I want us to make a pneumatic three-jaw parallel gripper for plants that run their own machine-tending robots. They load round parts up to 1.8 kg, held from outside or in a bore, and the part must end up centred. These plants pay for their own repairs, so a fitter should be able to change every seal with ordinary hand tools. No greasing rounds either, and the air is oil-free. Think 500 a year at a middling price.

Each jaw travels 5.08 mm, with a full stroke in 0.22 s. At 5.5 bar I need 382 N per jaw opening, and 270 N of grip at the tip of a finger standing 50.8 mm above the jaw. Supply is 2 to 8 bar. At rest, the jaws together must take 3,380 N of pull along the axis, 85.8 Nm tilting or 34 Nm twisting. Keep it under 600 g, under 52 mm high to the finger faces, and inside a 95 mm circle with the jaws open. Shops run from -10 to 60 °C.

It has to fit what's out there. Adapter plates have a 60.33 mm circle with three 1/4-20 screws midway between the jaws (some plants use #10 cap screws from above) and two opposite 3/16 in dowels, one 30° clockwise from jaw 1 seen from above. Some feed air up through #5-40 ports on that circle, 15° and 45° anticlockwise from jaw 1; the rest use #10-32 hose fittings. Fingers bolt on top with two #8-32 screws 12.7 mm apart and a 3/16 in dowel between, or on the jaw's end with two #8-32 screws 6.35 mm and two 1/8 in dowels 12.7 mm below the top, each pair 11.11 mm apart. Some stations add a sprung stripper plate through three 3/16 in holes on a 41.3 mm circle between the jaws. Standard 4 mm drop-in switches should fit too.

## Design

## What the jaws must carry

The top finger dowel is 24.7 mm from the axis with the jaws closed. I use that radius to turn the brief's loads into loads on one jaw.

- **Tilting:** one jaw is lifted and the other two are pressed down. 85.8 Nm / (1.5 × 0.0247 m) = 2,316 N on the lifted jaw. This exceeds its share of the axial pull, 3,380 / 3 = 1,127 N, so tilting sizes the cover.
- **Twisting:** 34 Nm / (3 × 0.0247 m) = 459 N sideways on each jaw.
- **Payload:** with a friction of 0.1 at the fingers, 3 × 270 × 0.1 = 81 N holds a 1.8 kg part weighing 17.7 N.

## One piston or three

| Option | Result at the brief's limits | Verdict |
|---|---|---|
| Three radial cylinders | 382 N at 5.5 bar needs a 30 mm bore each, before friction, and nothing ties the jaws together | Loses: needs a separate centring link and three sets of seals |
| One piston, 45° wedge | 278 N per jaw from a 50.8 mm bore | Loses: misses 382 N |
| One piston, 20° wedge | 14.3 mm of piston travel, which makes the gripper at least 53.0 mm high | Loses: over 52 mm |
| One piston, 35° wedge | 7.45 mm of travel, 46.1 mm high | Chosen |

A single wedge moves all three jaws, so centring comes from one piece.

## Force through the 35° wedge

A 50.8 mm bore at 5.5 bar gives 1,115 N. Allowing 35 N for seal drag leaves 360 N per jaw.

With a greased friction of 0.08, the wedge and the face the jaw slides on multiply this by (cos 35° − 0.08 sin 35°) / (sin 35° + 0.08 cos 35°) − 0.08 = 1.13. Each jaw therefore opens with 407 N. The 12.7 mm rod takes some area when closing, which leaves 380 N.

At a friction of 0.1 the factor falls to 1.06 and opening to 382 N, with nothing in hand. The grease is therefore part of the design, and the bore cannot shrink.

## Hooks that push and pull

The wedge head has three T-shaped hooks, each sliding in a slanted T-slot in a jaw. The hook's outer face opens the jaw and its two shoulders close it, so no springs are needed.

At 8 bar the closing force normal to the hook is 495 / (sin 35° + 0.08 cos 35°) = 775 N. With the jaws closed it bears on two strips of 1.7 × 4.4 mm, at about 52 MPa. The shoulders end in upright faces 1.5 mm below the head's top, so a jaw tilted by a long finger does not bear on a feather edge.

The head runs in a 28 mm guide bore, and a wear band guides the piston. The rod only seals where it passes the dividing wall. That wall is also the stop both ways: the piston's hub lands under it when open, and the wedge head lands on it when closed.

## Covered channels for the jaws

T-shaped guides cut in a one-piece body need a T-slot cutter, and still an opening with its own cover for the wedge head. I use open channels with a separate top plate. The channels can be milled from above, and the wedge and jaws come out once the piston screw and the plate are off.

Each jaw is an inverted T. A block 17.40 mm wide runs in a 17.46 mm channel, and an 11.11 mm rail stands up through the plate. After anodising, side play is about 0.035 mm. Lift is 0.04 mm.

The lifted jaw puts 2,316 N on the plate's two slot edges. The two nearest #6-32 screws share it at about 1,160 N each, or 198 MPa on 5.86 mm² before any prying.

## Closing the cylinder inside the bolt circle

The body is 69.85 mm across, so the wall round the bore is only 9.5 mm thick. It already holds mounting threads, dowels, ports and switch slots, so a round bolted flange would cover the mounting, dowel and air holes.

An ordinary 52 mm circlip needs a groove reaching 27.5 mm radius, and the mounting threads start at 27.0 mm. A light spiral ring in a groove of 26.35 mm radius clears them. At 8 bar the cap pushes with 1,657 N, about 20 MPa on the groove's edge.

## Air and switches

There are two hoses and no internal cables. The lower port opens the jaws and the upper one closes them. The lower passage enters below the piston seal. The upper one enters a scallop above the seal's travel, which leads air past the wear band.

The #5-40 ports in the base meet the same passages. Set screws plug them when unused.

A pilot-operated check valve for both air lines comes in the box, to be fitted close to the gripper, because the grip would otherwise go with the air and the part could fall. On the gripper's side of it each line has a hand vent, which empties the line before any seal change.

A ring magnet lets the piston stand at any angle. Two T-slots in the wall take the switches.

## Pieces, materials and processes

At 500 a year I machine from bar and plate and avoid casting tooling.

| Piece | Material | Process | What it asks of the shape |
|---|---|---|---|
| Body | Aluminium 6061-T6, hard anodised | Turned, milled from both ends and the side | Channels open at the top |
| Top plate | Stainless steel 420 | Laser-cut blank, drilled, milled, hardened, ground | Flat, through features |
| Jaw (3) | Phosphor bronze | Milled from bar; slot cut on an angle plate | Round slot edges |
| Wedge | 42CrMo4, hard-chromed | Turned, milled, rod ground | Wheel run-out under the head |
| Piston | Aluminium 6061-T6 | Turned, magnet groove milled | Round about one axis |
| End cap | Aluminium 6061-T6, anodised | Turned | Round about one axis |

Bought parts are the four-lobed piston seal, two O-rings, split acetal wear band, magnet, sealing washer, spiral ring, screws, plugs and the check valve with its two hand vents.

## Built upside down, repaired from both ends

1. Lay the top plate face down with the wedge on it, rod up.
2. Slide each greased jaw down its hook into the plate's slot.
3. Lower the body, with its rod seal, over them.
4. Fit the piston, washer and central screw, then the cap, ring and plugs.
5. Turn the gripper over and tighten the six plate screws.

For a seal change, the air is shut off and both lines are emptied by their hand vents; then the gripper comes off its adapter. A screwdriver lifts the ring, and two screwdrivers lever out the cap by a groove round its boss. The piston screw needs a hex key. The rod seal also needs the top plate, jaws and wedge out.

## Check against the brief

| Target | Verdict |
|---|---|
| 1.8 kg payload | Met at rest by working, if the fingertips reach 270 N: 81 N of friction against 17.7 N; in motion this leaves (81 − 17.7) / 1.8 = 35 m/s² for the robot, whose acceleration the buyer has yet to tell us |
| Centred part | To be tested; one wedge drives all jaws, with 0.08 mm of hook play before plating |
| Seals changed with hand tools | Met, off the machine |
| No greasing rounds, oil-free air | To be tested; grease pockets lie under the jaws and hooks |
| 500 a year | Not shown: no casting tooling, but 500 × 8 = 4,000 machined pieces, whose machine hours are to be worked out |
| Middling price | Not costed; the check valve and its vents add to it |
| 5.08 mm travel | Met by working at nominal sizes only: the hooks' play after plating and the anodising on the stops take nearly 0.1 mm, by which a nominal 5.08 mm would miss; the piston's hub is therefore 0.2 mm shorter, which adds 0.2 × tan 35° = 0.14 mm and leaves 5.08 + 0.14 − 0.1 = 5.12 mm; tolerances on the piston's stroke and the hooks' play may together take 0.04 mm of this at most, and must be set to suit; travel to be measured |
| 0.22 s stroke | To be tested with valve, check valve and hoses |
| 382 N opening | To be tested; 407 N by working with friction 0.08, no margin at 0.1 |
| 270 N at the fingertip | To be tested; estimate 295 N |
| 2 to 8 bar | Missed if one jaw alone takes the whole thrust: the hooks then pass 410 MPa above 5.5 × 410 / 490 = 4.6 bar; full travel, leaks and how long the check valve keeps the grip are to be tested |
| Axial, tilting and twisting loads | To be proof-tested |
| 600 g | Estimate about 0.5 kg, without the check valve and its vents in the hoses; to be weighed |
| 52 mm high | Met as drawn, 46.1 mm; stronger hooks must add less than the 5.9 mm left |
| 95 mm circle | Met, 83.9 mm over the open jaws' corners, without hose fittings |
| -10 to 60 °C | To be tested; nitrile seals |
| Mounting, fingers, stripper plate, switches | Met in sizes and positions, provided that the body's dowel holes are masked or reamed after anodising, as the coating would take all 0.025 mm of their slip fit; switching points to be tested |
| Air ports | Met in position; the base port 15° from jaw 1 has only 2.85 mm of full thread, and plants that feed from below need two #10-32 plugs for the side ports, which must still be added to the bought parts |

**Weak spots, all still open:**

- If one jaw meets fixed work alone, it takes the whole thrust: I estimate 490 MPa at the hook's root at 5.5 bar and 490 × 8 / 5.5 = 713 MPa at 8 bar, against about 410 MPa for repeated load. A cracked hook could drop the part, so before release the hooks must be strengthened to stay under 410 MPa at 8 bar, which may cost height and must be shown by repeated loading of one jaw. The thickness of hook and neck, and the jaw slots to suit them, are still to be worked out.
- Grip is lost with the air, and the part can fall. The check valve holds it only until the air shut in behind it leaks away, and how long that takes is to be tested, against a holding time still to be asked of the buyer.
- The jaws have no wipers, so chips can reach the channels. Wipers round the rails and at the channels' outer ends must be added before release.

The model doesn't have the stronger hooks or the wipers yet.

design.py (build123d, millimetres) builds the pieces and their assembly, and ends with product, the parts list, where each made piece names the folder of its shop programs. Its other words: bodies: what moves as one, the first standing still; joins: how the copies of a body hold; joints: a tree, each at 0 in the pose drawn; flexible: thin and springy; stops: copies that meet at the end of a range; loops: pins that close a linkage; order: each copy with the way it comes from, and how far; show: about six seconds of the product at work; stands: false if it is held, hung or bolted down; mounted: what a wall, door or bench holds; along: threaded on before the wire is fixed; carries: the load of its use; yearly: how many are made in a year; spec: the ratings, loads, sizes and flows of such a product; drives: what moves each axis; tools: tool points with their payload.

FILE: design.py
"""Pneumatic three-jaw parallel gripper, inch version: a 2 inch piston drives three jaws through a 35 degree wedge."""
from math import cos, pi, radians, sin, tan

from build123d import *

INCH = 25.4

# Unified threads: major diameter, pitch, tap drill
UNC_5 = (0.125 * INCH, INCH / 40, 2.6)
UNC_6 = (0.138 * INCH, INCH / 32, 2.7)
UNC_8 = (0.164 * INCH, INCH / 32, 3.45)
UNF_10 = (0.190 * INCH, INCH / 32, 4.05)
UNC_QUARTER = (0.250 * INCH, INCH / 20, 5.1)
TAP_ROOM = 1.7  # pitches of drilled hole under a blind thread
TAP_LEAD = 1.5  # pitches at the end of a blind thread that the tap leaves unfinished
REAM_STOCK = 0.2  # on the diameter
REAM_ROOM = 0.6  # of drilled hole under a reamed one
DRILL_POINT = 140
SLIP_FIT = 0.001 * INCH  # a dowel hole over its nominal size; ASME B18.8.2 pins are up to 0.0003 inch over theirs
LEAD_IN = 0.3
HOLE_LEAD = 0.2  # countersinks of the dowel holes, finger threads and ports
SEAL_LEAD = 30  # degrees, on the steps that squeeze a seal as it goes in
ANODISE_UM, CHROME_UM = 25, 12  # on the body, where half of it grows outward, and on the wedge

# The whole
BODY_D = 2.75 * INCH
HEIGHT = 1.815 * INCH
JAW_STROKE = 0.2 * INCH + 0.14  # the hooks' play and the coatings take nearly 0.1 of it
JAW_CLOSED_R = 1.41 * INCH
JAW_1 = 180
JAW_ANGLES = [JAW_1 + 120 * k for k in range(3)]
BOLT_ANGLES = [a + 60 for a in JAW_ANGLES]
BOLT_CIRCLE_R = 2.375 * INCH / 2
WEDGE_ANGLE = 35  # from the piston's axis; greased (friction 0.08), each jaw grips with 380 N and spreads with 407 N
PISTON_STROKE = JAW_STROKE / tan(radians(WEDGE_ANGLE))
RATED_BAR, MOST_BAR = 5.5, 8
STROKE_SECONDS = 0.22
OPENING_N, AXIAL_N, TILT_NM, TWIST_NM = 382, 3380, 85.8, 34
FINGER_L, FINGER_N = 2 * INCH, 270  # the longest finger, and the grip at its tip

# Jaw: an inverted T whose block runs in the body and whose rail stands through the top plate
JAW_H = 5 / 8 * INCH
CHANNEL_W = 11 / 16 * INCH
CHANNEL_DEPTH = INCH / 2
JAW_PLAY = 0.06  # hard anodising takes 0.025 of it; each jaw is matched to its channel
JAW_W = CHANNEL_W - JAW_PLAY
JAW_LIFT = 0.04  # between the shoulders and the top plate
BLOCK_H = CHANNEL_DEPTH - JAW_LIFT
JAW_L = 30  # the block reaches in under the plate, so that its lips back the whole hook of an open jaw
RAIL_W = 7 / 16 * INCH
RAIL_L = INCH
FINGER_HOLE_DEPTH = 3 / 8 * INCH  # #8-32 UNC threads, and slip fits for 3/16 and 1/8 dowel pins
TOP_DOWEL_D = 3 / 16 * INCH + SLIP_FIT
TOP_DOWEL_X = -7 / 16 * INCH
TOP_THREAD_XS = [TOP_DOWEL_X + side * INCH / 4 for side in (-1, 1)]
END_DOWEL_D = INCH / 8 + SLIP_FIT
END_HOLE_YS = [side * 7 / 32 * INCH for side in (-1, 1)]
END_THREAD_Z = JAW_H - INCH / 4
END_DOWEL_Z = JAW_H - INCH / 2
GREASE_X, GREASE_L, GREASE_W, GREASE_DEPTH = -11.5, 8, 6, 2  # a pocket in the underside, always over the channel's floor

# Slanted T-slot in each jaw, and the wedge's hook that runs in it
RAMP_R = 18.8  # where the slot's floor leaves the underside of a closed jaw
SLOT_W, SLOT_T = 10.8, 2.5  # both edges are fully round, so that the lips have no sharp root
THROAT_W, LIP_T = 4.7, 3.7
HOOK_PLAY = 0.08  # between the faces that push and pull
HOOK_GAP = 0.15  # beside the hook's head
ROOT_R = 1.25  # the wedge's inside corners; the room beside the neck holds grease
BEVEL_GAP, FLANK_GAP = 0.55, 0.3  # between the wedge and the jaw's inner end
HOOK_W, HOOK_T = SLOT_W - 2 * HOOK_GAP, SLOT_T - HOOK_PLAY
NECK_W = THROAT_W - 2 * ROOT_R
BAY_W = JAW_W + 2 * FLANK_GAP  # the room for a jaw between two lobes of the wedge
BAY_DEPTH = SLOT_T + LIP_T + BEVEL_GAP  # from the slot's floor

# Body, outside
FLOOR_Z = HEIGHT - JAW_H
BODY_H = FLOOR_Z + CHANNEL_DEPTH
FOOT_CHAMFER, SEAM_CHAMFER = 0.4, 0.2
POCKET_W = 11 / 32 * INCH  # takes the head of a #10 socket cap screw
POCKET_Z = INCH
MOUNT_DEPTH = 5 / 8 * INCH  # 1/4-20 UNC threads for the robot's adapter plate
BASE_DOWEL_D, BASE_DOWEL_DEPTH = 3 / 16 * INCH + SLIP_FIT, 3 / 8 * INCH  # slip fit for 3/16 dowel pins
BASE_DOWEL_ANGLES = [JAW_1 - 30, JAW_1 + 150]
PORTS = {"open": (JAW_1 + 15, 0.225 * INCH), "close": (JAW_1 + 45, 0.685 * INCH)}  # #10-32 UNF: angle, height
SPOT_D, SPOT_DEPTH = 3 / 8 * INCH, 0.5
STUD_L = 4  # of a #10-32 or M5 fitting with a face gasket, as in ISO 16030
PORT_DEPTH = round(STUD_L + TAP_LEAD * UNF_10[1], 1)
AIR_WAY_D, AIR_WAY_L = 1.6, 10.5
# Each way starts so far under its port's axis and rises at that angle, to end where no seal is squeezed
AIR_WAYS = {"open": (0, 5), "close": (1, 19)}
# #5-40 UNC ports in the base, under the side ports; each plug seats on its thread's run-out
AUX_DEPTHS = {"open": 3.8, "close": 3 / 16 * INCH}  # the first is shorter, so that its plug stops under the side port's fitting
SENSOR_ANGLES = [JAW_1 - 60 + side * 16 for side in (-1, 1)]
SENSOR_MOUTH_W, SENSOR_W = 5.3, INCH / 4  # T-slots: the optional 4 mm switches drop in at the mouth, lead toward the jaws
SENSOR_FLOOR_R, SENSOR_T = 27.5, 3.5
SENSOR_END_Z = 38  # centre of the round end, which is open to its full width for a switch's clamp
SCREW_ANGLES = [a + side * 30 for a in JAW_ANGLES for side in (-1, 1)]
SCREW_THREAD_DEPTH = 8
POST_R, POST_D = 13 / 16 * INCH, 3 / 16 * INCH  # for the posts of the optional stripper plate
SPRING_POCKET_D, SPRING_POCKET_DEPTH = 8, 16  # for its springs

# Body, inside
BORE_D = 2 * INCH
ROOF_Z = 23.5
MOUTH_D = 52.4
COUNTERBORE_D, STOP_Z = 51.7, 3.35  # takes the cap's flange, and ends in the cone that stops it
SEAT_D, SEAT_Z = 51.35, 7.5  # seats the cap's seal; the opening air enters here, where the piston's seal passes free
RING_Z = 1.1
RING_GROOVE_D, RING_GROOVE_W = 52.7, 1  # for a light 2 inch spiral ring, VH-200; in the counterbore it is 0.5 deep
RING_GROOVE_LEAD = 0.2  # the cap's seal passes this edge
BYPASS_Z, BYPASS_H = 18.5, 3 / 16 * INCH  # a scallop above the seal's travel leads the closing air past the wear band
BYPASS_D, BYPASS_DEPTH = INCH / 2, 1
GUIDE_D, GUIDE_LEAD = 28, 0.5  # three pads of this bore stand between the channels and guide the wedge's head
CHAMBER_Z = 28.3  # the closed wedge lands here
RECESS_W, RECESS_L, RECESS_CORNER = 12, 20, 3.2  # grease wells that the hooks dip into
ROD_HOLE_D = 12.9  # clear of the rod, which only seals here
CORD = 1.78  # AS568 seals 014 and 032
LOBE_R, WAIST = 0.35, 1.3  # of the quad ring
GLAND_W = 2.3
ROD_SEAL_ID, ROD_GLAND_D = 12.42, 15.65
ROD_SEAL_Z = (ROOF_Z + CHAMBER_Z) / 2

# Top plate
PLATE_T = 2.8
PLATE_CHAMFER = 0.3
PLATE_SLOT_W = 11.5
PLATE_SLOT_R = JAW_CLOSED_R - RAIL_L - 0.5 + PLATE_SLOT_W / 2  # centre of the slot's round end
SCREW_HOLE_D, SINK_D, SINK_ANGLE = 4, 7.9, 82
SCREW_HEAD_D, SCREW_L, SCREW_KEY = 7.4, 3 / 8 * INCH, 5 / 64 * INCH  # ASME B18.3 flat head, #6-32
SCREW_HEAD_H = (SCREW_HEAD_D - UNC_6[0]) / 2 / tan(radians(SINK_ANGLE / 2))
SCREW_Z = BODY_H + PLATE_T - (SINK_D - SCREW_HEAD_D) / 2 / tan(radians(SINK_ANGLE / 2))

# Piston
PISTON_Z, PISTON_T = 7.3, 8.1
PISTON_D = BORE_D - 0.3  # only its wear band touches the bore
PISTON_SEAL_Z, PISTON_GLAND_D = 2.05, 47.7
BAND_W, BAND_T, BAND_GAP = INCH / 8, INCH / 16, 2
BAND_D = BORE_D - 0.06
BAND_Z, BAND_GROOVE_W = 5.65, 3.3
BAND_GROOVE_D = BAND_D - 2 * BAND_T
PISTON_DISH_D, PISTON_DISH_DEPTH = 44, 3.4
HUB_D = 17
HUB_H = ROOF_Z - PISTON_STROKE - PISTON_Z  # the hub lands on the roof when the jaws are open
PILOT_D, PILOT_DEPTH = 12.73, 2.8
BOLT_HOLE_D = 5.1
MAGNET_OD, MAGNET_ID, MAGNET_T = 45, 39, 2  # a ring, so that the piston may stand at any angle
GLUE_GAP = 0.1

# Wedge
WEDGE_H = 7
LOBE_D = GUIDE_D - 0.08  # anodising and chrome leave 0.03 of play
ARM_W, ARM_L, NOSE_R = 11, 18.8, 3  # the arm's rounded tip leads its hook into the jaw
TRIM_R, TRIM_DEPTH = 13.3, 2.5  # the shoulders are cut back at the top, so that a tilted jaw bears on the hook's full thickness
TRIM_L, TRIM_NECK_W = 6, NECK_W + 0.2  # each cut stops short of the neck
ROD_D = INCH / 2 - 0.025  # half an inch over the chrome
ROD_END_Z = PISTON_Z + HUB_H - PILOT_DEPTH
ROD_L = CHAMBER_Z - ROD_END_Z
ROD_CHAMFER = 0.8
RELIEF_D, RELIEF_R = 12.2, 0.5  # run-out for the grinding wheel
ROD_THREAD_DEPTH = 10.5
WEDGE_POCKET_D, WEDGE_POCKET_DEPTH = 10, 5  # lightens the head

# Piston screw and its washer
BOLT_L, BOLT_HEAD_D, BOLT_KEY = INCH / 2, 0.312 * INCH, 5 / 32 * INCH  # ASME B18.3 cap screw, #10-32
WASHER_ID, WASHER_OD, WASHER_T = 5.7, 9, 1
WASHER_Z = PISTON_Z + PISTON_DISH_DEPTH - WASHER_T

# End cap, retaining ring and port plugs
CAP_Z, CAP_T = 0.2, 6.1
CAP_D = COUNTERBORE_D - 0.08
RING_W, RING_T, RING_GAP = 4, 0.79, 5
NOTCH_D, NOTCH_ANGLE = 3, 10  # a screwdriver lifts the ring out here
CAP_BOSS_D = 43
CAP_BOSS_H = RING_Z + RING_T - CAP_Z
CAP_ROOT_R, PRY_D = 0.5, 41  # two screwdrivers lever the cap out by a groove round its boss
CAP_FLANGE_T = 1.7  # carries the pressure to the ring
CAP_FLOAT = 0.1  # before the flange meets the body's cone, so that the ring always finds its groove
CAP_CONE_Z = STOP_Z + (COUNTERBORE_D - CAP_D) / 2 / tan(radians(SEAL_LEAD)) - CAP_FLOAT - CAP_Z
CAP_SEAL_ID, CAP_CORD = 49, 1.5
CAP_GLAND_D, CAP_GLAND_W = CAP_SEAL_ID, 2
CAP_SEAL_Z = CAP_BOSS_H + CAP_FLANGE_T + CAP_GLAND_W / 2
CAP_LAND_D = 50.7  # keeps the seal in its gland, and lets the opening air by
CAP_DISH_D, CAP_DISH_DEPTH = 33, 3
PLUG_L, PLUG_KEY = 3 / 32 * INCH, INCH / 16
PLUG_ZS = {port: depth - TAP_LEAD * UNC_5[1] - PLUG_L for port, depth in AUX_DEPTHS.items()}  # seated, under the mounting face

ON_FLOOR = (Align.CENTER, Align.CENTER, Align.MIN)
HANGING = (Align.CENTER, Align.CENTER, Align.MAX)


def polar(r, angle, z=0):
    return (r * cos(radians(angle)), r * sin(radians(angle)), z)


def radial(angle, r=0, z=0):
    """A plane across the radius at that angle: x runs round the body, y up, and the normal points out."""
    return Plane(polar(r, angle, z), x_dir=polar(1, angle + 90), z_dir=polar(1, angle))


def slant(angle=0):
    """The way a hook slides in its slot: up and inward."""
    return polar(-sin(radians(WEDGE_ANGLE)), angle, cos(radians(WEDGE_ANGLE)))


def ramp_plane(x, z, angle=0):
    """A plane across a hook: x runs across the jaw, and y from the slot's floor toward its throat."""
    return Plane(polar(x, angle, z), x_dir=polar(1, angle + 90), z_dir=slant(angle))


def lead_length(step):
    """The length of a seal's lead-in over that step in radius."""
    return step / tan(radians(SEAL_LEAD))


def tap_drill_depth(thread, depth):
    return depth + TAP_ROOM * thread[1]


def point_length(d):
    return d / 2 / tan(radians(DRILL_POINT / 2))


def blind_hole(steps, lead=0):
    """The room of a stepped hole under z = 0: (diameter, depth) for each step, then the drill's point."""
    outline, z = [(0, 0)], 0
    for d, depth in steps:
        outline += [(d / 2 + lead, 0), (d / 2, -lead)] if lead and not z else [(d / 2, z)]
        z = -depth
        outline.append((d / 2, z))
    outline.append((0, z - point_length(steps[-1][0])))
    return Solid.revolve(Face(Wire.make_polygon([(r, 0, z) for r, z in outline])), 360, Axis.Z)


def tapped_hole(thread, depth, lead=0):
    return blind_hole([(thread[0], depth), (thread[2], tap_drill_depth(thread, depth))], lead)


def dowel_hole(d, depth):
    return blind_hole([(d, depth), (reamer_drill(d), depth + REAM_ROOM)], HOLE_LEAD)


def reamer_drill(d):
    return round((d - REAM_STOCK) * 20) / 20


def under_base(angles):
    """Places on the bolt circle, looking down out of the base."""
    return [Plane(polar(BOLT_CIRCLE_R, a), z_dir=(0, 0, -1)) for a in angles]


def on_jaw_end(z):
    """The two places at that height on a jaw's outer end, looking outward."""
    return [Plane((0, y, z), z_dir=(1, 0, 0)) for y in END_HOLE_YS]


def air_way(port):
    """Where that port's drilling to the bore starts on the spot face, looking back along the drill."""
    (angle, z), (drop, rise) = PORTS[port], AIR_WAYS[port]
    return Plane(polar(BODY_D / 2 - SPOT_DEPTH, angle, z - drop), z_dir=polar(cos(radians(rise)), angle, -sin(radians(rise))))


def make_body():
    r, bore, seat, counterbore = BODY_D / 2, BORE_D / 2, SEAT_D / 2, COUNTERBORE_D / 2
    guide, rod, channel = GUIDE_D / 2, ROD_HOLE_D / 2, CHANNEL_W / 2
    groove_top = RING_Z + RING_GROOVE_W
    with BuildPart() as body:
        with BuildSketch(Plane.XZ):
            Polygon((MOUTH_D / 2, 0), (r - FOOT_CHAMFER, 0), (r, FOOT_CHAMFER), (r, BODY_H - SEAM_CHAMFER), (r - SEAM_CHAMFER, BODY_H),
                    (guide + GUIDE_LEAD, BODY_H), (guide, BODY_H - GUIDE_LEAD), (guide, CHAMBER_Z),
                    (rod + LEAD_IN, CHAMBER_Z), (rod, CHAMBER_Z - LEAD_IN), (rod, ROOF_Z + LEAD_IN), (rod + LEAD_IN, ROOF_Z),
                    (bore, ROOF_Z), (bore, SEAT_Z + lead_length(seat - bore)), (seat, SEAT_Z),
                    (seat, STOP_Z + lead_length(counterbore - seat)), (counterbore, STOP_Z),
                    (counterbore, groove_top + lead_length(RING_GROOVE_LEAD)), (counterbore + RING_GROOVE_LEAD, groove_top),
                    (RING_GROOVE_D / 2, groove_top), (RING_GROOVE_D / 2, RING_Z), (counterbore, RING_Z),
                    (counterbore, lead_length(MOUTH_D / 2 - counterbore)), align=None)
        revolve(axis=Axis.Z)
        # Gland for the rod seal
        with Locations((0, 0, ROD_SEAL_Z)):
            Cylinder(ROD_GLAND_D / 2, GLAND_W, mode=Mode.SUBTRACT)
        # Jaw channels with a lead-in along their edges, and the recess in their floors for the wedge's arms
        for angle in JAW_ANGLES:
            with BuildSketch(radial(angle)):
                Polygon((0, FLOOR_Z), (channel, FLOOR_Z), (channel, BODY_H - LEAD_IN), (channel + LEAD_IN, BODY_H), (0, BODY_H), align=None)
                mirror(about=Plane.YZ)
            extrude(amount=r, dir=polar(1, angle), mode=Mode.SUBTRACT)
        with BuildSketch(Plane.XY.offset(CHAMBER_Z)):
            with PolarLocations(RECESS_L / 2, 3, JAW_1):
                RectangleRounded(RECESS_L, RECESS_W, RECESS_CORNER)
        extrude(amount=FLOOR_Z - CHAMBER_Z, mode=Mode.SUBTRACT)
        # Open bolt pockets over the mounting threads
        with BuildSketch(Plane.XY.offset(POCKET_Z)):
            with PolarLocations(BOLT_CIRCLE_R + POCKET_W / 2, 3, BOLT_ANGLES[0]):
                SlotCenterToCenter(POCKET_W, POCKET_W)
        extrude(amount=BODY_H - POCKET_Z, mode=Mode.SUBTRACT)
        with Locations(*under_base(BOLT_ANGLES)):
            add(blind_hole([(UNC_QUARTER[0], MOUNT_DEPTH), (UNC_QUARTER[2], POCKET_Z + 1)]), mode=Mode.SUBTRACT)
        with Locations(*under_base(BASE_DOWEL_ANGLES)):
            add(dowel_hole(BASE_DOWEL_D, BASE_DOWEL_DEPTH), mode=Mode.SUBTRACT)
        # Threads for the top plate, and spring pockets under its three post holes
        with Locations(*[polar(BOLT_CIRCLE_R, a, BODY_H) for a in SCREW_ANGLES]):
            add(tapped_hole(UNC_6, SCREW_THREAD_DEPTH), mode=Mode.SUBTRACT)
        with Locations(*[polar(POST_R, a, BODY_H) for a in BOLT_ANGLES]):
            add(blind_hole([(SPRING_POCKET_D, SPRING_POCKET_DEPTH)]), mode=Mode.SUBTRACT)
        # Air: each side port goes on into the bore, and is met from below by its auxiliary port
        for port, (angle, z) in PORTS.items():
            with Locations(radial(angle, r - SPOT_DEPTH, z)):
                Cylinder(SPOT_D / 2, SPOT_DEPTH, align=ON_FLOOR, mode=Mode.SUBTRACT)
                add(tapped_hole(UNF_10, PORT_DEPTH, HOLE_LEAD), mode=Mode.SUBTRACT)
            with Locations(air_way(port)):
                Cylinder(AIR_WAY_D / 2, AIR_WAY_L, align=HANGING, mode=Mode.SUBTRACT)
            with Locations(*under_base([angle])):
                add(tapped_hole(UNC_5, AUX_DEPTHS[port]), mode=Mode.SUBTRACT)
                Cylinder(AIR_WAY_D / 2, z, align=HANGING, mode=Mode.SUBTRACT)
        with Locations(polar(bore + BYPASS_DEPTH - BYPASS_D / 2, PORTS["close"][0], BYPASS_Z)):
            Cylinder(BYPASS_D / 2, BYPASS_H, align=ON_FLOOR, mode=Mode.SUBTRACT)
        # Sensor slots, from the base to just under the top plate
        for angle in SENSOR_ANGLES:
            for width, depth in ((SENSOR_W, SENSOR_T), (SENSOR_MOUTH_W, r - SENSOR_FLOOR_R)):
                with BuildSketch(radial(angle, SENSOR_FLOOR_R)):
                    SlotCenterToCenter(2 * SENSOR_END_Z, width, rotation=90)
                extrude(amount=depth, mode=Mode.SUBTRACT)
            with Locations(radial(angle, SENSOR_FLOOR_R + SENSOR_T, SENSOR_END_Z)):
                Cylinder(SENSOR_W / 2, r - SENSOR_FLOOR_R, align=ON_FLOOR, mode=Mode.SUBTRACT)
    return body.part


def make_top_plate():
    with BuildPart() as plate:
        Cylinder(BODY_D / 2, PLATE_T, align=ON_FLOOR)
        chamfer(plate.edges().sort_by(Axis.Z)[-1], PLATE_CHAMFER)
        with BuildSketch():
            with PolarLocations(PLATE_SLOT_R + RAIL_L / 2, 3, JAW_1):
                SlotCenterToCenter(RAIL_L, PLATE_SLOT_W)
            with PolarLocations(BOLT_CIRCLE_R + POCKET_W / 2, 3, BOLT_ANGLES[0]):
                SlotCenterToCenter(POCKET_W, POCKET_W)
            with PolarLocations(POST_R, 3, BOLT_ANGLES[0]):
                Circle(POST_D / 2)
        extrude(amount=PLATE_T, mode=Mode.SUBTRACT)
        with Locations(*[polar(BOLT_CIRCLE_R, a, PLATE_T) for a in SCREW_ANGLES]):
            CounterSinkHole(SCREW_HOLE_D / 2, SINK_D / 2, counter_sink_angle=SINK_ANGLE)
    return plate.part


def make_jaw():
    """The origin is the middle of the outer end's lower edge, and x points away from the gripper's axis."""
    with BuildPart() as jaw:
        Box(JAW_L, JAW_W, BLOCK_H, align=(Align.MAX, Align.CENTER, Align.MIN))
        chamfer(jaw.edges().filter_by(Axis.X).group_by(Axis.Z)[0], LEAD_IN)
        with BuildSketch(Plane.XY.offset(BLOCK_H)):
            Rectangle(RAIL_L - RAIL_W / 2, RAIL_W, align=(Align.MAX, Align.CENTER))
            with Locations((RAIL_W / 2 - RAIL_L, 0)):
                Circle(RAIL_W / 2)
        extrude(amount=JAW_H - BLOCK_H)
        # The slanted T-slot, and the bevel under its lips
        with BuildSketch(ramp_plane(RAMP_R - JAW_CLOSED_R, 0)):
            SlotOverall(SLOT_W, SLOT_T, align=(Align.CENTER, Align.MIN))
            Rectangle(THROAT_W, SLOT_T + LIP_T, align=(Align.CENTER, Align.MIN))
            with Locations((0, SLOT_T + LIP_T)):
                Rectangle(CHANNEL_W, JAW_H, align=(Align.CENTER, Align.MIN))
        extrude(amount=JAW_L, both=True, mode=Mode.SUBTRACT)
        with BuildSketch():
            with Locations((GREASE_X, 0)):
                SlotOverall(GREASE_L, GREASE_W)
        extrude(amount=GREASE_DEPTH, mode=Mode.SUBTRACT)
        # Finger holes in the top and in the end, all countersunk
        with Locations(*[(x, 0, JAW_H) for x in TOP_THREAD_XS], *on_jaw_end(END_THREAD_Z)):
            add(tapped_hole(UNC_8, FINGER_HOLE_DEPTH, HOLE_LEAD), mode=Mode.SUBTRACT)
        with Locations((TOP_DOWEL_X, 0, JAW_H)):
            add(dowel_hole(TOP_DOWEL_D, FINGER_HOLE_DEPTH), mode=Mode.SUBTRACT)
        with Locations(*on_jaw_end(END_DOWEL_Z)):
            add(dowel_hole(END_DOWEL_D, FINGER_HOLE_DEPTH), mode=Mode.SUBTRACT)
    return jaw.part


def make_wedge():
    """The origin is the middle of the head's underside."""
    rod, lobe = ROD_D / 2, LOBE_D / 2
    with BuildPart() as wedge:
        # The head: a disc that runs in the body's guide, with three arms
        with BuildSketch(Plane.XY.offset(GUIDE_LEAD)):
            Circle(lobe)
            with PolarLocations(ARM_L / 2, 3, JAW_1):
                RectangleRounded(ARM_L, ARM_W, NOSE_R)
        extrude(amount=WEDGE_H - GUIDE_LEAD)
        # The rod, and the head's landing face with its lead-in
        with BuildSketch(Plane.XZ):
            Polygon((0, GUIDE_LEAD), (0, -ROD_L), (rod - ROD_CHAMFER * tan(radians(SEAL_LEAD)), -ROD_L), (rod, ROD_CHAMFER - ROD_L),
                    (rod, -RELIEF_R), (RELIEF_D / 2 + RELIEF_R, 0), (lobe - GUIDE_LEAD, 0), (lobe, GUIDE_LEAD), align=None)
            with Locations((RELIEF_D / 2 + RELIEF_R, -RELIEF_R)):
                Circle(RELIEF_R, mode=Mode.SUBTRACT)
        revolve(axis=Axis.Z)
        # A slanted bay for each jaw leaves a T-hook standing: its face opens the jaw, its shoulders close it
        for angle in JAW_ANGLES:
            with BuildSketch(ramp_plane(RAMP_R, FLOOR_Z - CHAMBER_Z, angle)) as bay:
                Rectangle(BAY_W, 2 * BAY_DEPTH)
                with Locations((0, SLOT_T / 2)):
                    SlotOverall(HOOK_W, HOOK_T, mode=Mode.SUBTRACT)
                    Rectangle(NECK_W, BAY_DEPTH, align=(Align.CENTER, Align.MIN), mode=Mode.SUBTRACT)
                neck_corners = bay.vertices().filter_by_position(Axis.X, -NECK_W, NECK_W).filter_by(lambda v: v.Y > SLOT_T / 2)
                fillet({*neck_corners, *bay.vertices().group_by(Axis.Y)[-1]}, ROOT_R)
            extrude(amount=ARM_L, both=True, mode=Mode.SUBTRACT)
        # Each shoulder ends in an upright face under the top, with no feather edge
        with BuildSketch(Plane.XY.offset(WEDGE_H)):
            with PolarLocations(TRIM_R - ROOT_R, 3, JAW_1):
                with GridLocations(0, TRIM_NECK_W + TRIM_L, 1, 2):
                    SlotOverall(TRIM_L, 2 * ROOT_R, rotation=90)
        extrude(amount=-TRIM_DEPTH, mode=Mode.SUBTRACT)
        with Locations((0, 0, WEDGE_H)):
            add(blind_hole([(WEDGE_POCKET_D, WEDGE_POCKET_DEPTH)]), mode=Mode.SUBTRACT)
        with Locations(Plane((0, 0, -ROD_L), z_dir=(0, 0, -1))):
            add(tapped_hole(UNF_10, ROD_THREAD_DEPTH), mode=Mode.SUBTRACT)
    return wedge.part


def make_piston():
    r, hub, pilot, dish = PISTON_D / 2, HUB_D / 2, PILOT_D / 2, PISTON_DISH_D / 2
    with BuildPart() as piston:
        with BuildSketch(Plane.XZ):
            Polygon((dish, 0), (r - LEAD_IN, 0), (r, LEAD_IN), (r, PISTON_T - LEAD_IN), (r - LEAD_IN, PISTON_T), (hub, PISTON_T),
                    (hub, HUB_H - LEAD_IN), (hub - LEAD_IN, HUB_H), (pilot + LEAD_IN, HUB_H), (pilot, HUB_H - LEAD_IN),
                    (pilot, HUB_H - PILOT_DEPTH), (BOLT_HOLE_D / 2, HUB_H - PILOT_DEPTH),
                    (BOLT_HOLE_D / 2, PISTON_DISH_DEPTH), (dish, PISTON_DISH_DEPTH), align=None)
            # Grooves for the seal, the wear band and the magnet
            with Locations((PISTON_GLAND_D / 2, PISTON_SEAL_Z)):
                Rectangle(CORD, GLAND_W, align=(Align.MIN, Align.CENTER), mode=Mode.SUBTRACT)
            with Locations((BAND_GROOVE_D / 2, BAND_Z)):
                Rectangle(BAND_T, BAND_GROOVE_W, align=(Align.MIN, Align.CENTER), mode=Mode.SUBTRACT)
            with Locations(((MAGNET_OD + MAGNET_ID) / 4, PISTON_T)):
                Rectangle((MAGNET_OD - MAGNET_ID) / 2 + 2 * GLUE_GAP, MAGNET_T, align=(Align.CENTER, Align.MAX), mode=Mode.SUBTRACT)
        revolve(axis=Axis.Z)
    return piston.part


def make_end_cap():
    r, boss, land, dish = CAP_D / 2, CAP_BOSS_D / 2, CAP_LAND_D / 2, CAP_DISH_D / 2
    with BuildPart() as cap:
        with BuildSketch(Plane.XZ):
            Polygon((0, 0), (boss - LEAD_IN, 0), (boss, LEAD_IN), (boss, CAP_BOSS_H), (r, CAP_BOSS_H), (r, CAP_CONE_Z),
                    (land, CAP_CONE_Z + lead_length(r - land)), (land, CAP_T - LEAD_IN), (land - LEAD_IN, CAP_T),
                    (dish + CAP_DISH_DEPTH, CAP_T), (dish, CAP_T - CAP_DISH_DEPTH), (0, CAP_T - CAP_DISH_DEPTH), align=None)
            # The seal's gland and the pry groove, both with round roots
            with Locations((CAP_GLAND_D / 2, CAP_SEAL_Z)):
                RectangleRounded(2 * CAP_CORD, CAP_GLAND_W, CAP_ROOT_R, align=(Align.MIN, Align.CENTER), mode=Mode.SUBTRACT)
            with Locations((boss, CAP_BOSS_H - CAP_ROOT_R)):
                SlotOverall(CAP_BOSS_D - PRY_D, 2 * CAP_ROOT_R, mode=Mode.SUBTRACT)
        revolve(axis=Axis.Z)
    return cap.part


def make_piston_seal():
    """A four-lobed ring, as it lies stretched in its gland."""
    with BuildPart() as seal:
        with BuildSketch(Plane.XZ):
            with Locations(((BORE_D + PISTON_GLAND_D) / 4, 0)):
                Rectangle(WAIST, WAIST)
                with GridLocations(CORD - 2 * LOBE_R, CORD - 2 * LOBE_R, 2, 2):
                    Circle(LOBE_R)
        revolve(axis=Axis.Z)
    return seal.part


def o_ring(bore, cord):
    with BuildPart() as ring:
        Torus((bore + cord) / 2, cord / 2)
    return ring.part


def make_rod_seal():
    return o_ring(ROD_SEAL_ID, CORD)


def make_cap_seal():
    return o_ring(CAP_SEAL_ID, CAP_CORD)


def make_retaining_ring():
    with BuildPart() as ring:
        with BuildSketch():
            Circle(RING_GROOVE_D / 2)
            Circle(RING_GROOVE_D / 2 - RING_W, mode=Mode.SUBTRACT)
            Rectangle(RING_GROOVE_D, RING_GAP, align=(Align.MIN, Align.CENTER), mode=Mode.SUBTRACT)
            with Locations(polar(RING_GROOVE_D / 2, NOTCH_ANGLE)):
                Circle(NOTCH_D / 2, mode=Mode.SUBTRACT)
        extrude(amount=RING_T)
    return ring.part


def socket_screw(head, d, length, key):
    """A screw from its head's outline (r, z), top first, with its tip at -length and a hexagon socket."""
    with BuildPart() as screw:
        with BuildSketch(Plane.XZ):
            Polygon((0, head[0][1]), *head, (d / 2, LEAD_IN - length), (d / 2 - LEAD_IN, -length), (0, -length), align=None)
        revolve(axis=Axis.Z)
        with BuildSketch(Plane.XY.offset(head[0][1])):
            RegularPolygon(key / 2, 6, major_radius=False)
        extrude(amount=-d / 2, mode=Mode.SUBTRACT)
    return screw.part


def make_plate_screw():
    return socket_screw([(SCREW_HEAD_D / 2, 0), (UNC_6[0] / 2, -SCREW_HEAD_H)], UNC_6[0], SCREW_L, SCREW_KEY)


def make_piston_screw():
    d, r = UNF_10[0], BOLT_HEAD_D / 2
    return socket_screw([(r - LEAD_IN, d), (r, d - LEAD_IN), (r, 0), (d / 2, 0)], d, BOLT_L, BOLT_KEY)


def make_port_plug():
    return socket_screw([(UNC_5[0] / 2, 0)], UNC_5[0], PLUG_L, PLUG_KEY)


def make_sealing_washer():
    with BuildPart() as washer:
        Cylinder(WASHER_OD / 2, WASHER_T, align=ON_FLOOR)
        Hole(WASHER_ID / 2)
    return washer.part


def make_wear_band():
    with BuildPart() as band:
        with BuildSketch():
            Circle(BAND_D / 2)
            Circle(BAND_GROOVE_D / 2, mode=Mode.SUBTRACT)
            Rectangle(BAND_D, BAND_GAP, align=(Align.MIN, Align.CENTER), mode=Mode.SUBTRACT)
        extrude(amount=BAND_W / 2, both=True)
    return band.part


def make_magnet():
    with BuildPart() as magnet:
        Cylinder(MAGNET_OD / 2, MAGNET_T, align=HANGING)
        Hole(MAGNET_ID / 2)
    return magnet.part


if __name__ == "__main__":
    jaw, plate_screw, port_plug = make_jaw(), make_plate_screw(), make_port_plug()
    assembly = Compound(children=[
        Location((0, 0, 0)) * make_body(),  # Body-1
        Location((0, 0, BODY_H)) * make_top_plate(),  # Top plate-1
        *[Location(polar(JAW_CLOSED_R, a, FLOOR_Z), (0, 0, a)) * jaw for a in JAW_ANGLES],  # Jaw
        *[Location(polar(BOLT_CIRCLE_R, a, SCREW_Z), (0, 0, a)) * plate_screw for a in SCREW_ANGLES],  # Plate screw
        Location((0, 0, CHAMBER_Z)) * make_wedge(),  # Wedge-1
        Location((0, 0, ROD_SEAL_Z)) * make_rod_seal(),  # Rod seal-1
        Location((0, 0, PISTON_Z)) * make_piston(),  # Piston-1
        Location((0, 0, PISTON_Z + PISTON_SEAL_Z)) * make_piston_seal(),  # Piston seal-1
        Location((0, 0, PISTON_Z + BAND_Z)) * make_wear_band(),  # Wear band-1
        Location((0, 0, PISTON_Z + PISTON_T)) * make_magnet(),  # Magnet-1
        Location((0, 0, WASHER_Z)) * make_sealing_washer(),  # Sealing washer-1
        Location((0, 0, WASHER_Z), (180, 0, 0)) * make_piston_screw(),  # Piston screw-1
        Location((0, 0, CAP_Z)) * make_end_cap(),  # End cap-1
        Location((0, 0, CAP_Z + CAP_SEAL_Z)) * make_cap_seal(),  # Cap seal-1
        Location((0, 0, RING_Z)) * make_retaining_ring(),  # Retaining ring-1
        *[Location(polar(BOLT_CIRCLE_R, a, PLUG_ZS[port]), (180, 0, 0)) * port_plug for port, (a, _) in PORTS.items()],  # Port plug
    ])


def male(thread, start, end):
    return [{"male": True, "d": thread[0], "pitch": thread[1], "from": [0, 0, start], "to": [0, 0, end]}]


def thrust(bar):
    """Of the piston when it opens the jaws; the rod takes 6% off it when it closes them."""
    return round(bar / 10 * pi / 4 * BORE_D ** 2)


UP, DOWN = [0, 0, 1], [0, 0, -1]
JAWS = list(enumerate(JAW_ANGLES, 1))
FINGER_R = JAW_CLOSED_R + TOP_DOWEL_X

# Supply: air at 2 to 8 bar from an outside 5/2 valve, through the pilot-operated check valve with hand vents that comes in the box.
# The lower port opens the jaws, the upper one closes them.
# Nothing electric is inside; the magnet works optional switches in the sensor slots.
# Greased for life, so that it runs on oil-free air: NLGI 2 lithium grease with MoS2 on hooks, guide, channels and shoulders,
# and packed into the wells and the jaws' pockets; NLGI 2 PTFE cylinder grease on bore, rod, wear band and seals.
product = {
    "name": "Pneumatic three-jaw parallel gripper",
    "yearly": 500,
    "pieces": {
        "Body": {"folder": "body", "material": "aluminium 6061-T6", "finish": "black anodised"},
        "Top plate": {"folder": "top_plate", "material": "stainless steel 420", "finish": "#c6c1b4 stainless steel"},
        "Jaw": {"folder": "jaw", "material": "phosphor bronze", "finish": "#dcc28c bronze"},
        "Wedge": {"folder": "wedge", "material": "alloy steel 42CrMo4", "finish": "chrome"},
        "Piston": {"folder": "piston", "material": "aluminium 6061-T6", "finish": "aluminium"},
        "End cap": {"folder": "end_cap", "material": "aluminium 6061-T6", "finish": "black anodised"},
        "Plate screw": {"bought": "countersunk socket screw #6-32 x 3/8, ASME B18.3, with locking patch", "material": "steel",
                        "finish": "blackened steel", "threads": male(UNC_6, -SCREW_HEAD_H, -SCREW_L)},
        "Piston screw": {"bought": "socket cap screw #10-32 x 1/2, ASME B18.3, with locking patch", "material": "steel",
                         "finish": "blackened steel", "threads": male(UNF_10, 0, -BOLT_L)},
        "Port plug": {"bought": "socket set screw #5-40 x 3/32, ASME B18.3, with thread sealant", "material": "steel",
                      "finish": "blackened steel", "threads": male(UNC_5, 0, -PLUG_L)},
        "Sealing washer": {"bought": "bonded sealing washer M5, 5.7 x 9 x 1, steel with NBR lip", "material": "steel", "finish": "zinc steel"},
        "Wear band": {"bought": "split piston wear ring 2 x 1/8 x 1/16 inch, acetal", "material": "acetal (POM)",
                      "finish": "white plastic", "flexible": True},
        "Magnet": {"bought": "bonded neodymium ring magnet 45 x 39 x 2, magnetised axially", "finish": "black plastic", "grams": 4.7},
        "Piston seal": {"bought": "quad ring seal AS568-032, NBR 70", "material": "rubber NBR", "finish": "black rubber"},
        "Rod seal": {"bought": f"ORING {ROD_SEAL_ID}x{CORD}", "material": "rubber NBR"},
        "Cap seal": {"bought": f"ORING {CAP_SEAL_ID}x{CAP_CORD}", "material": "rubber NBR"},
        "Retaining ring": {"bought": "internal spiral retaining ring VH-200", "material": "spring steel",
                           "finish": "blackened steel", "flexible": True},
    },
    "bodies": {
        "housing": ["Body-1"],
        "piston": ["Piston-1", "Wedge-1", "Wear band-1", "Piston seal-1", "Magnet-1", "Sealing washer-1", "Piston screw-1"],
        **{f"jaw {n}": [f"Jaw-{n}"] for n, _ in JAWS},
    },
    "joins": [["Wear band-1", "Piston-1", "snap"], ["Magnet-1", "Piston-1", "glue"], ["Retaining ring-1", "Body-1", "snap"],
              ["Port plug-1", "Body-1", "glue"], ["Port plug-2", "Body-1", "glue"]],  # the plugs are set in thread sealant and can be unscrewed
    "joints": [
        {"name": "piston", "type": "slide", "on": "housing", "moves": "piston", "at": [0, 0, ROD_SEAL_Z], "axis": UP,
         "range": [0, PISTON_STROKE]},
        *[{"name": f"jaw {n}", "type": "slide", "on": "housing", "moves": f"jaw {n}",
           "at": polar(FINGER_R, a, FLOOR_Z + BLOCK_H / 2), "axis": polar(1, a), "range": [0, JAW_STROKE]}
          for n, a in JAWS],
    ],
    "loops": [{"between": [f"jaw {n}", "piston"], "type": "slot", "along": slant(a), "axis": polar(1, a + 90),
               "at": ramp_plane(RAMP_R, FLOOR_Z, a).from_local_coords((0, SLOT_T / 2, WEDGE_H * 2 / 3))} for n, a in JAWS],
    "stops": [{"joint": "piston", "at": 0, "between": ["Wedge-1", "Body-1"]},
              {"joint": "piston", "at": PISTON_STROKE, "between": ["Piston-1", "Body-1"]}],
    "drives": [{"joint": "piston", "by": ["Body-1", "Piston-1"], "rated": thrust(RATED_BAR), "peak": thrust(MOST_BAR),
                "speed": round(PISTON_STROKE / STROKE_SECONDS), "brake": False}],
    "tools": [{"on": "Jaw-1", "at": [0, 0, HEIGHT], "payload_kg": 1.8}],
    # Built upside down, so that each piece stays where it is laid. The top plate is the nest: the wedge lies on it, and each
    # greased jaw slides down its hook until its rail drops into its slot. The whole is turned over once, for the plate's screws.
    "order": [
        {"put": ["Top plate-1"]},
        {"put": ["Wedge-1"], "from": DOWN, "travel": 20},
        *[{"put": [f"Jaw-{n}"], "from": [-v for v in slant(a)], "travel": 25} for n, a in JAWS],
        {"group": "body with seal", "steps": [{"put": ["Body-1"]}, {"put": ["Rod seal-1"], "from": DOWN, "travel": 30}]},
        {"put": ["@body with seal"], "from": DOWN, "travel": 35},
        {"group": "piston with seal", "steps": [
            {"put": ["Piston-1"]},
            {"put": ["Magnet-1"], "from": UP, "travel": 10},
            {"put": ["Piston seal-1"], "from": DOWN, "travel": 10},
            {"put": ["Wear band-1"], "from": UP, "travel": 10}]},
        {"put": ["@piston with seal"], "from": DOWN, "travel": 50},
        {"put": ["Sealing washer-1"], "from": DOWN, "travel": 55},
        {"put": ["Piston screw-1"], "from": DOWN, "travel": 65},
        {"group": "cap with seal", "steps": [{"put": ["End cap-1"]}, {"put": ["Cap seal-1"], "from": UP, "travel": 10}]},
        {"put": ["@cap with seal"], "from": DOWN, "travel": 70},
        {"put": ["Retaining ring-1"], "from": DOWN, "travel": 75},  # it is wound in, one end first
        {"put": ["Port plug-1", "Port plug-2"], "from": DOWN, "travel": 45},
        {"put": [f"Plate screw-{n}" for n in range(1, len(SCREW_ANGLES) + 1)], "from": UP, "travel": 15},
    ],
    "show": [
        {"move": {"piston": PISTON_STROKE}, "seconds": 1.2},
        {"move": {"piston": PISTON_STROKE / 3}, "seconds": 0.8},
        {"move": {"piston": PISTON_STROKE / 3}, "seconds": 0.8},
        {"move": {"piston": PISTON_STROKE}, "seconds": 0.8},
        {"move": {"piston": 0}, "seconds": 1.2},
        {"move": {"piston": PISTON_STROKE}, "seconds": 0.6},
        {"move": {"piston": 0}, "seconds": 0.6},
    ],
    "stands": False,
    "mounted": ["Body-1"],
    "carries": [{"on": [f"Jaw-{n}" for n, _ in JAWS], "newtons": AXIAL_N, "way": UP}],
    "spec": {
        "size": [None, None, HEIGHT],
        "grams": 454,
        "mates": [["Body-1", "1/4-20"], ["Body-1", f"PCD {2 * BOLT_CIRCLE_R:.2f}"]],
        # Each jaw has a third of the piston's thrust
        "work": [{"drive": "piston", "by": "fluid", "out": f"jaw {n}", "travel": JAW_STROKE, "newtons": OPENING_N,
                  "rated": round(thrust(RATED_BAR) / len(JAWS))} for n, _ in JAWS],
        "loads": [{"in": "Body-1", "bar": MOST_BAR}, {"in": "End cap-1", "bar": MOST_BAR},
                  {"on": "Jaw-1", "newtons": FINGER_N, "way": polar(1, JAW_1), "at": polar(FINGER_R, JAW_1, HEIGHT + FINGER_L)},
                  {"on": "Jaw-1", "newtons": round(TILT_NM * 1000 / (1.5 * FINGER_R)), "way": UP, "at": polar(FINGER_R, JAW_1, HEIGHT)},
                  {"on": "Jaw-1", "newtons": round(TWIST_NM * 1000 / (3 * FINGER_R)), "way": polar(1, JAW_1 + 90),
                   "at": polar(FINGER_R, JAW_1, HEIGHT)}],
        # Air leaves by the port that it came in by; each "out" is the chamber that its port fills
        "flows": [{"of": "air", "bar": MOST_BAR, "in": polar(BODY_D / 2 - 2, *PORTS["open"]),
                   "out": polar(CAP_DISH_D / 4, 0, PISTON_Z), "bore": 1},
                  {"of": "air", "bar": MOST_BAR, "in": polar(BODY_D / 2 - 2, *PORTS["close"]),
                   "out": polar(HUB_D, 0, ROOF_Z - 2), "bore": 1}],
    },
}
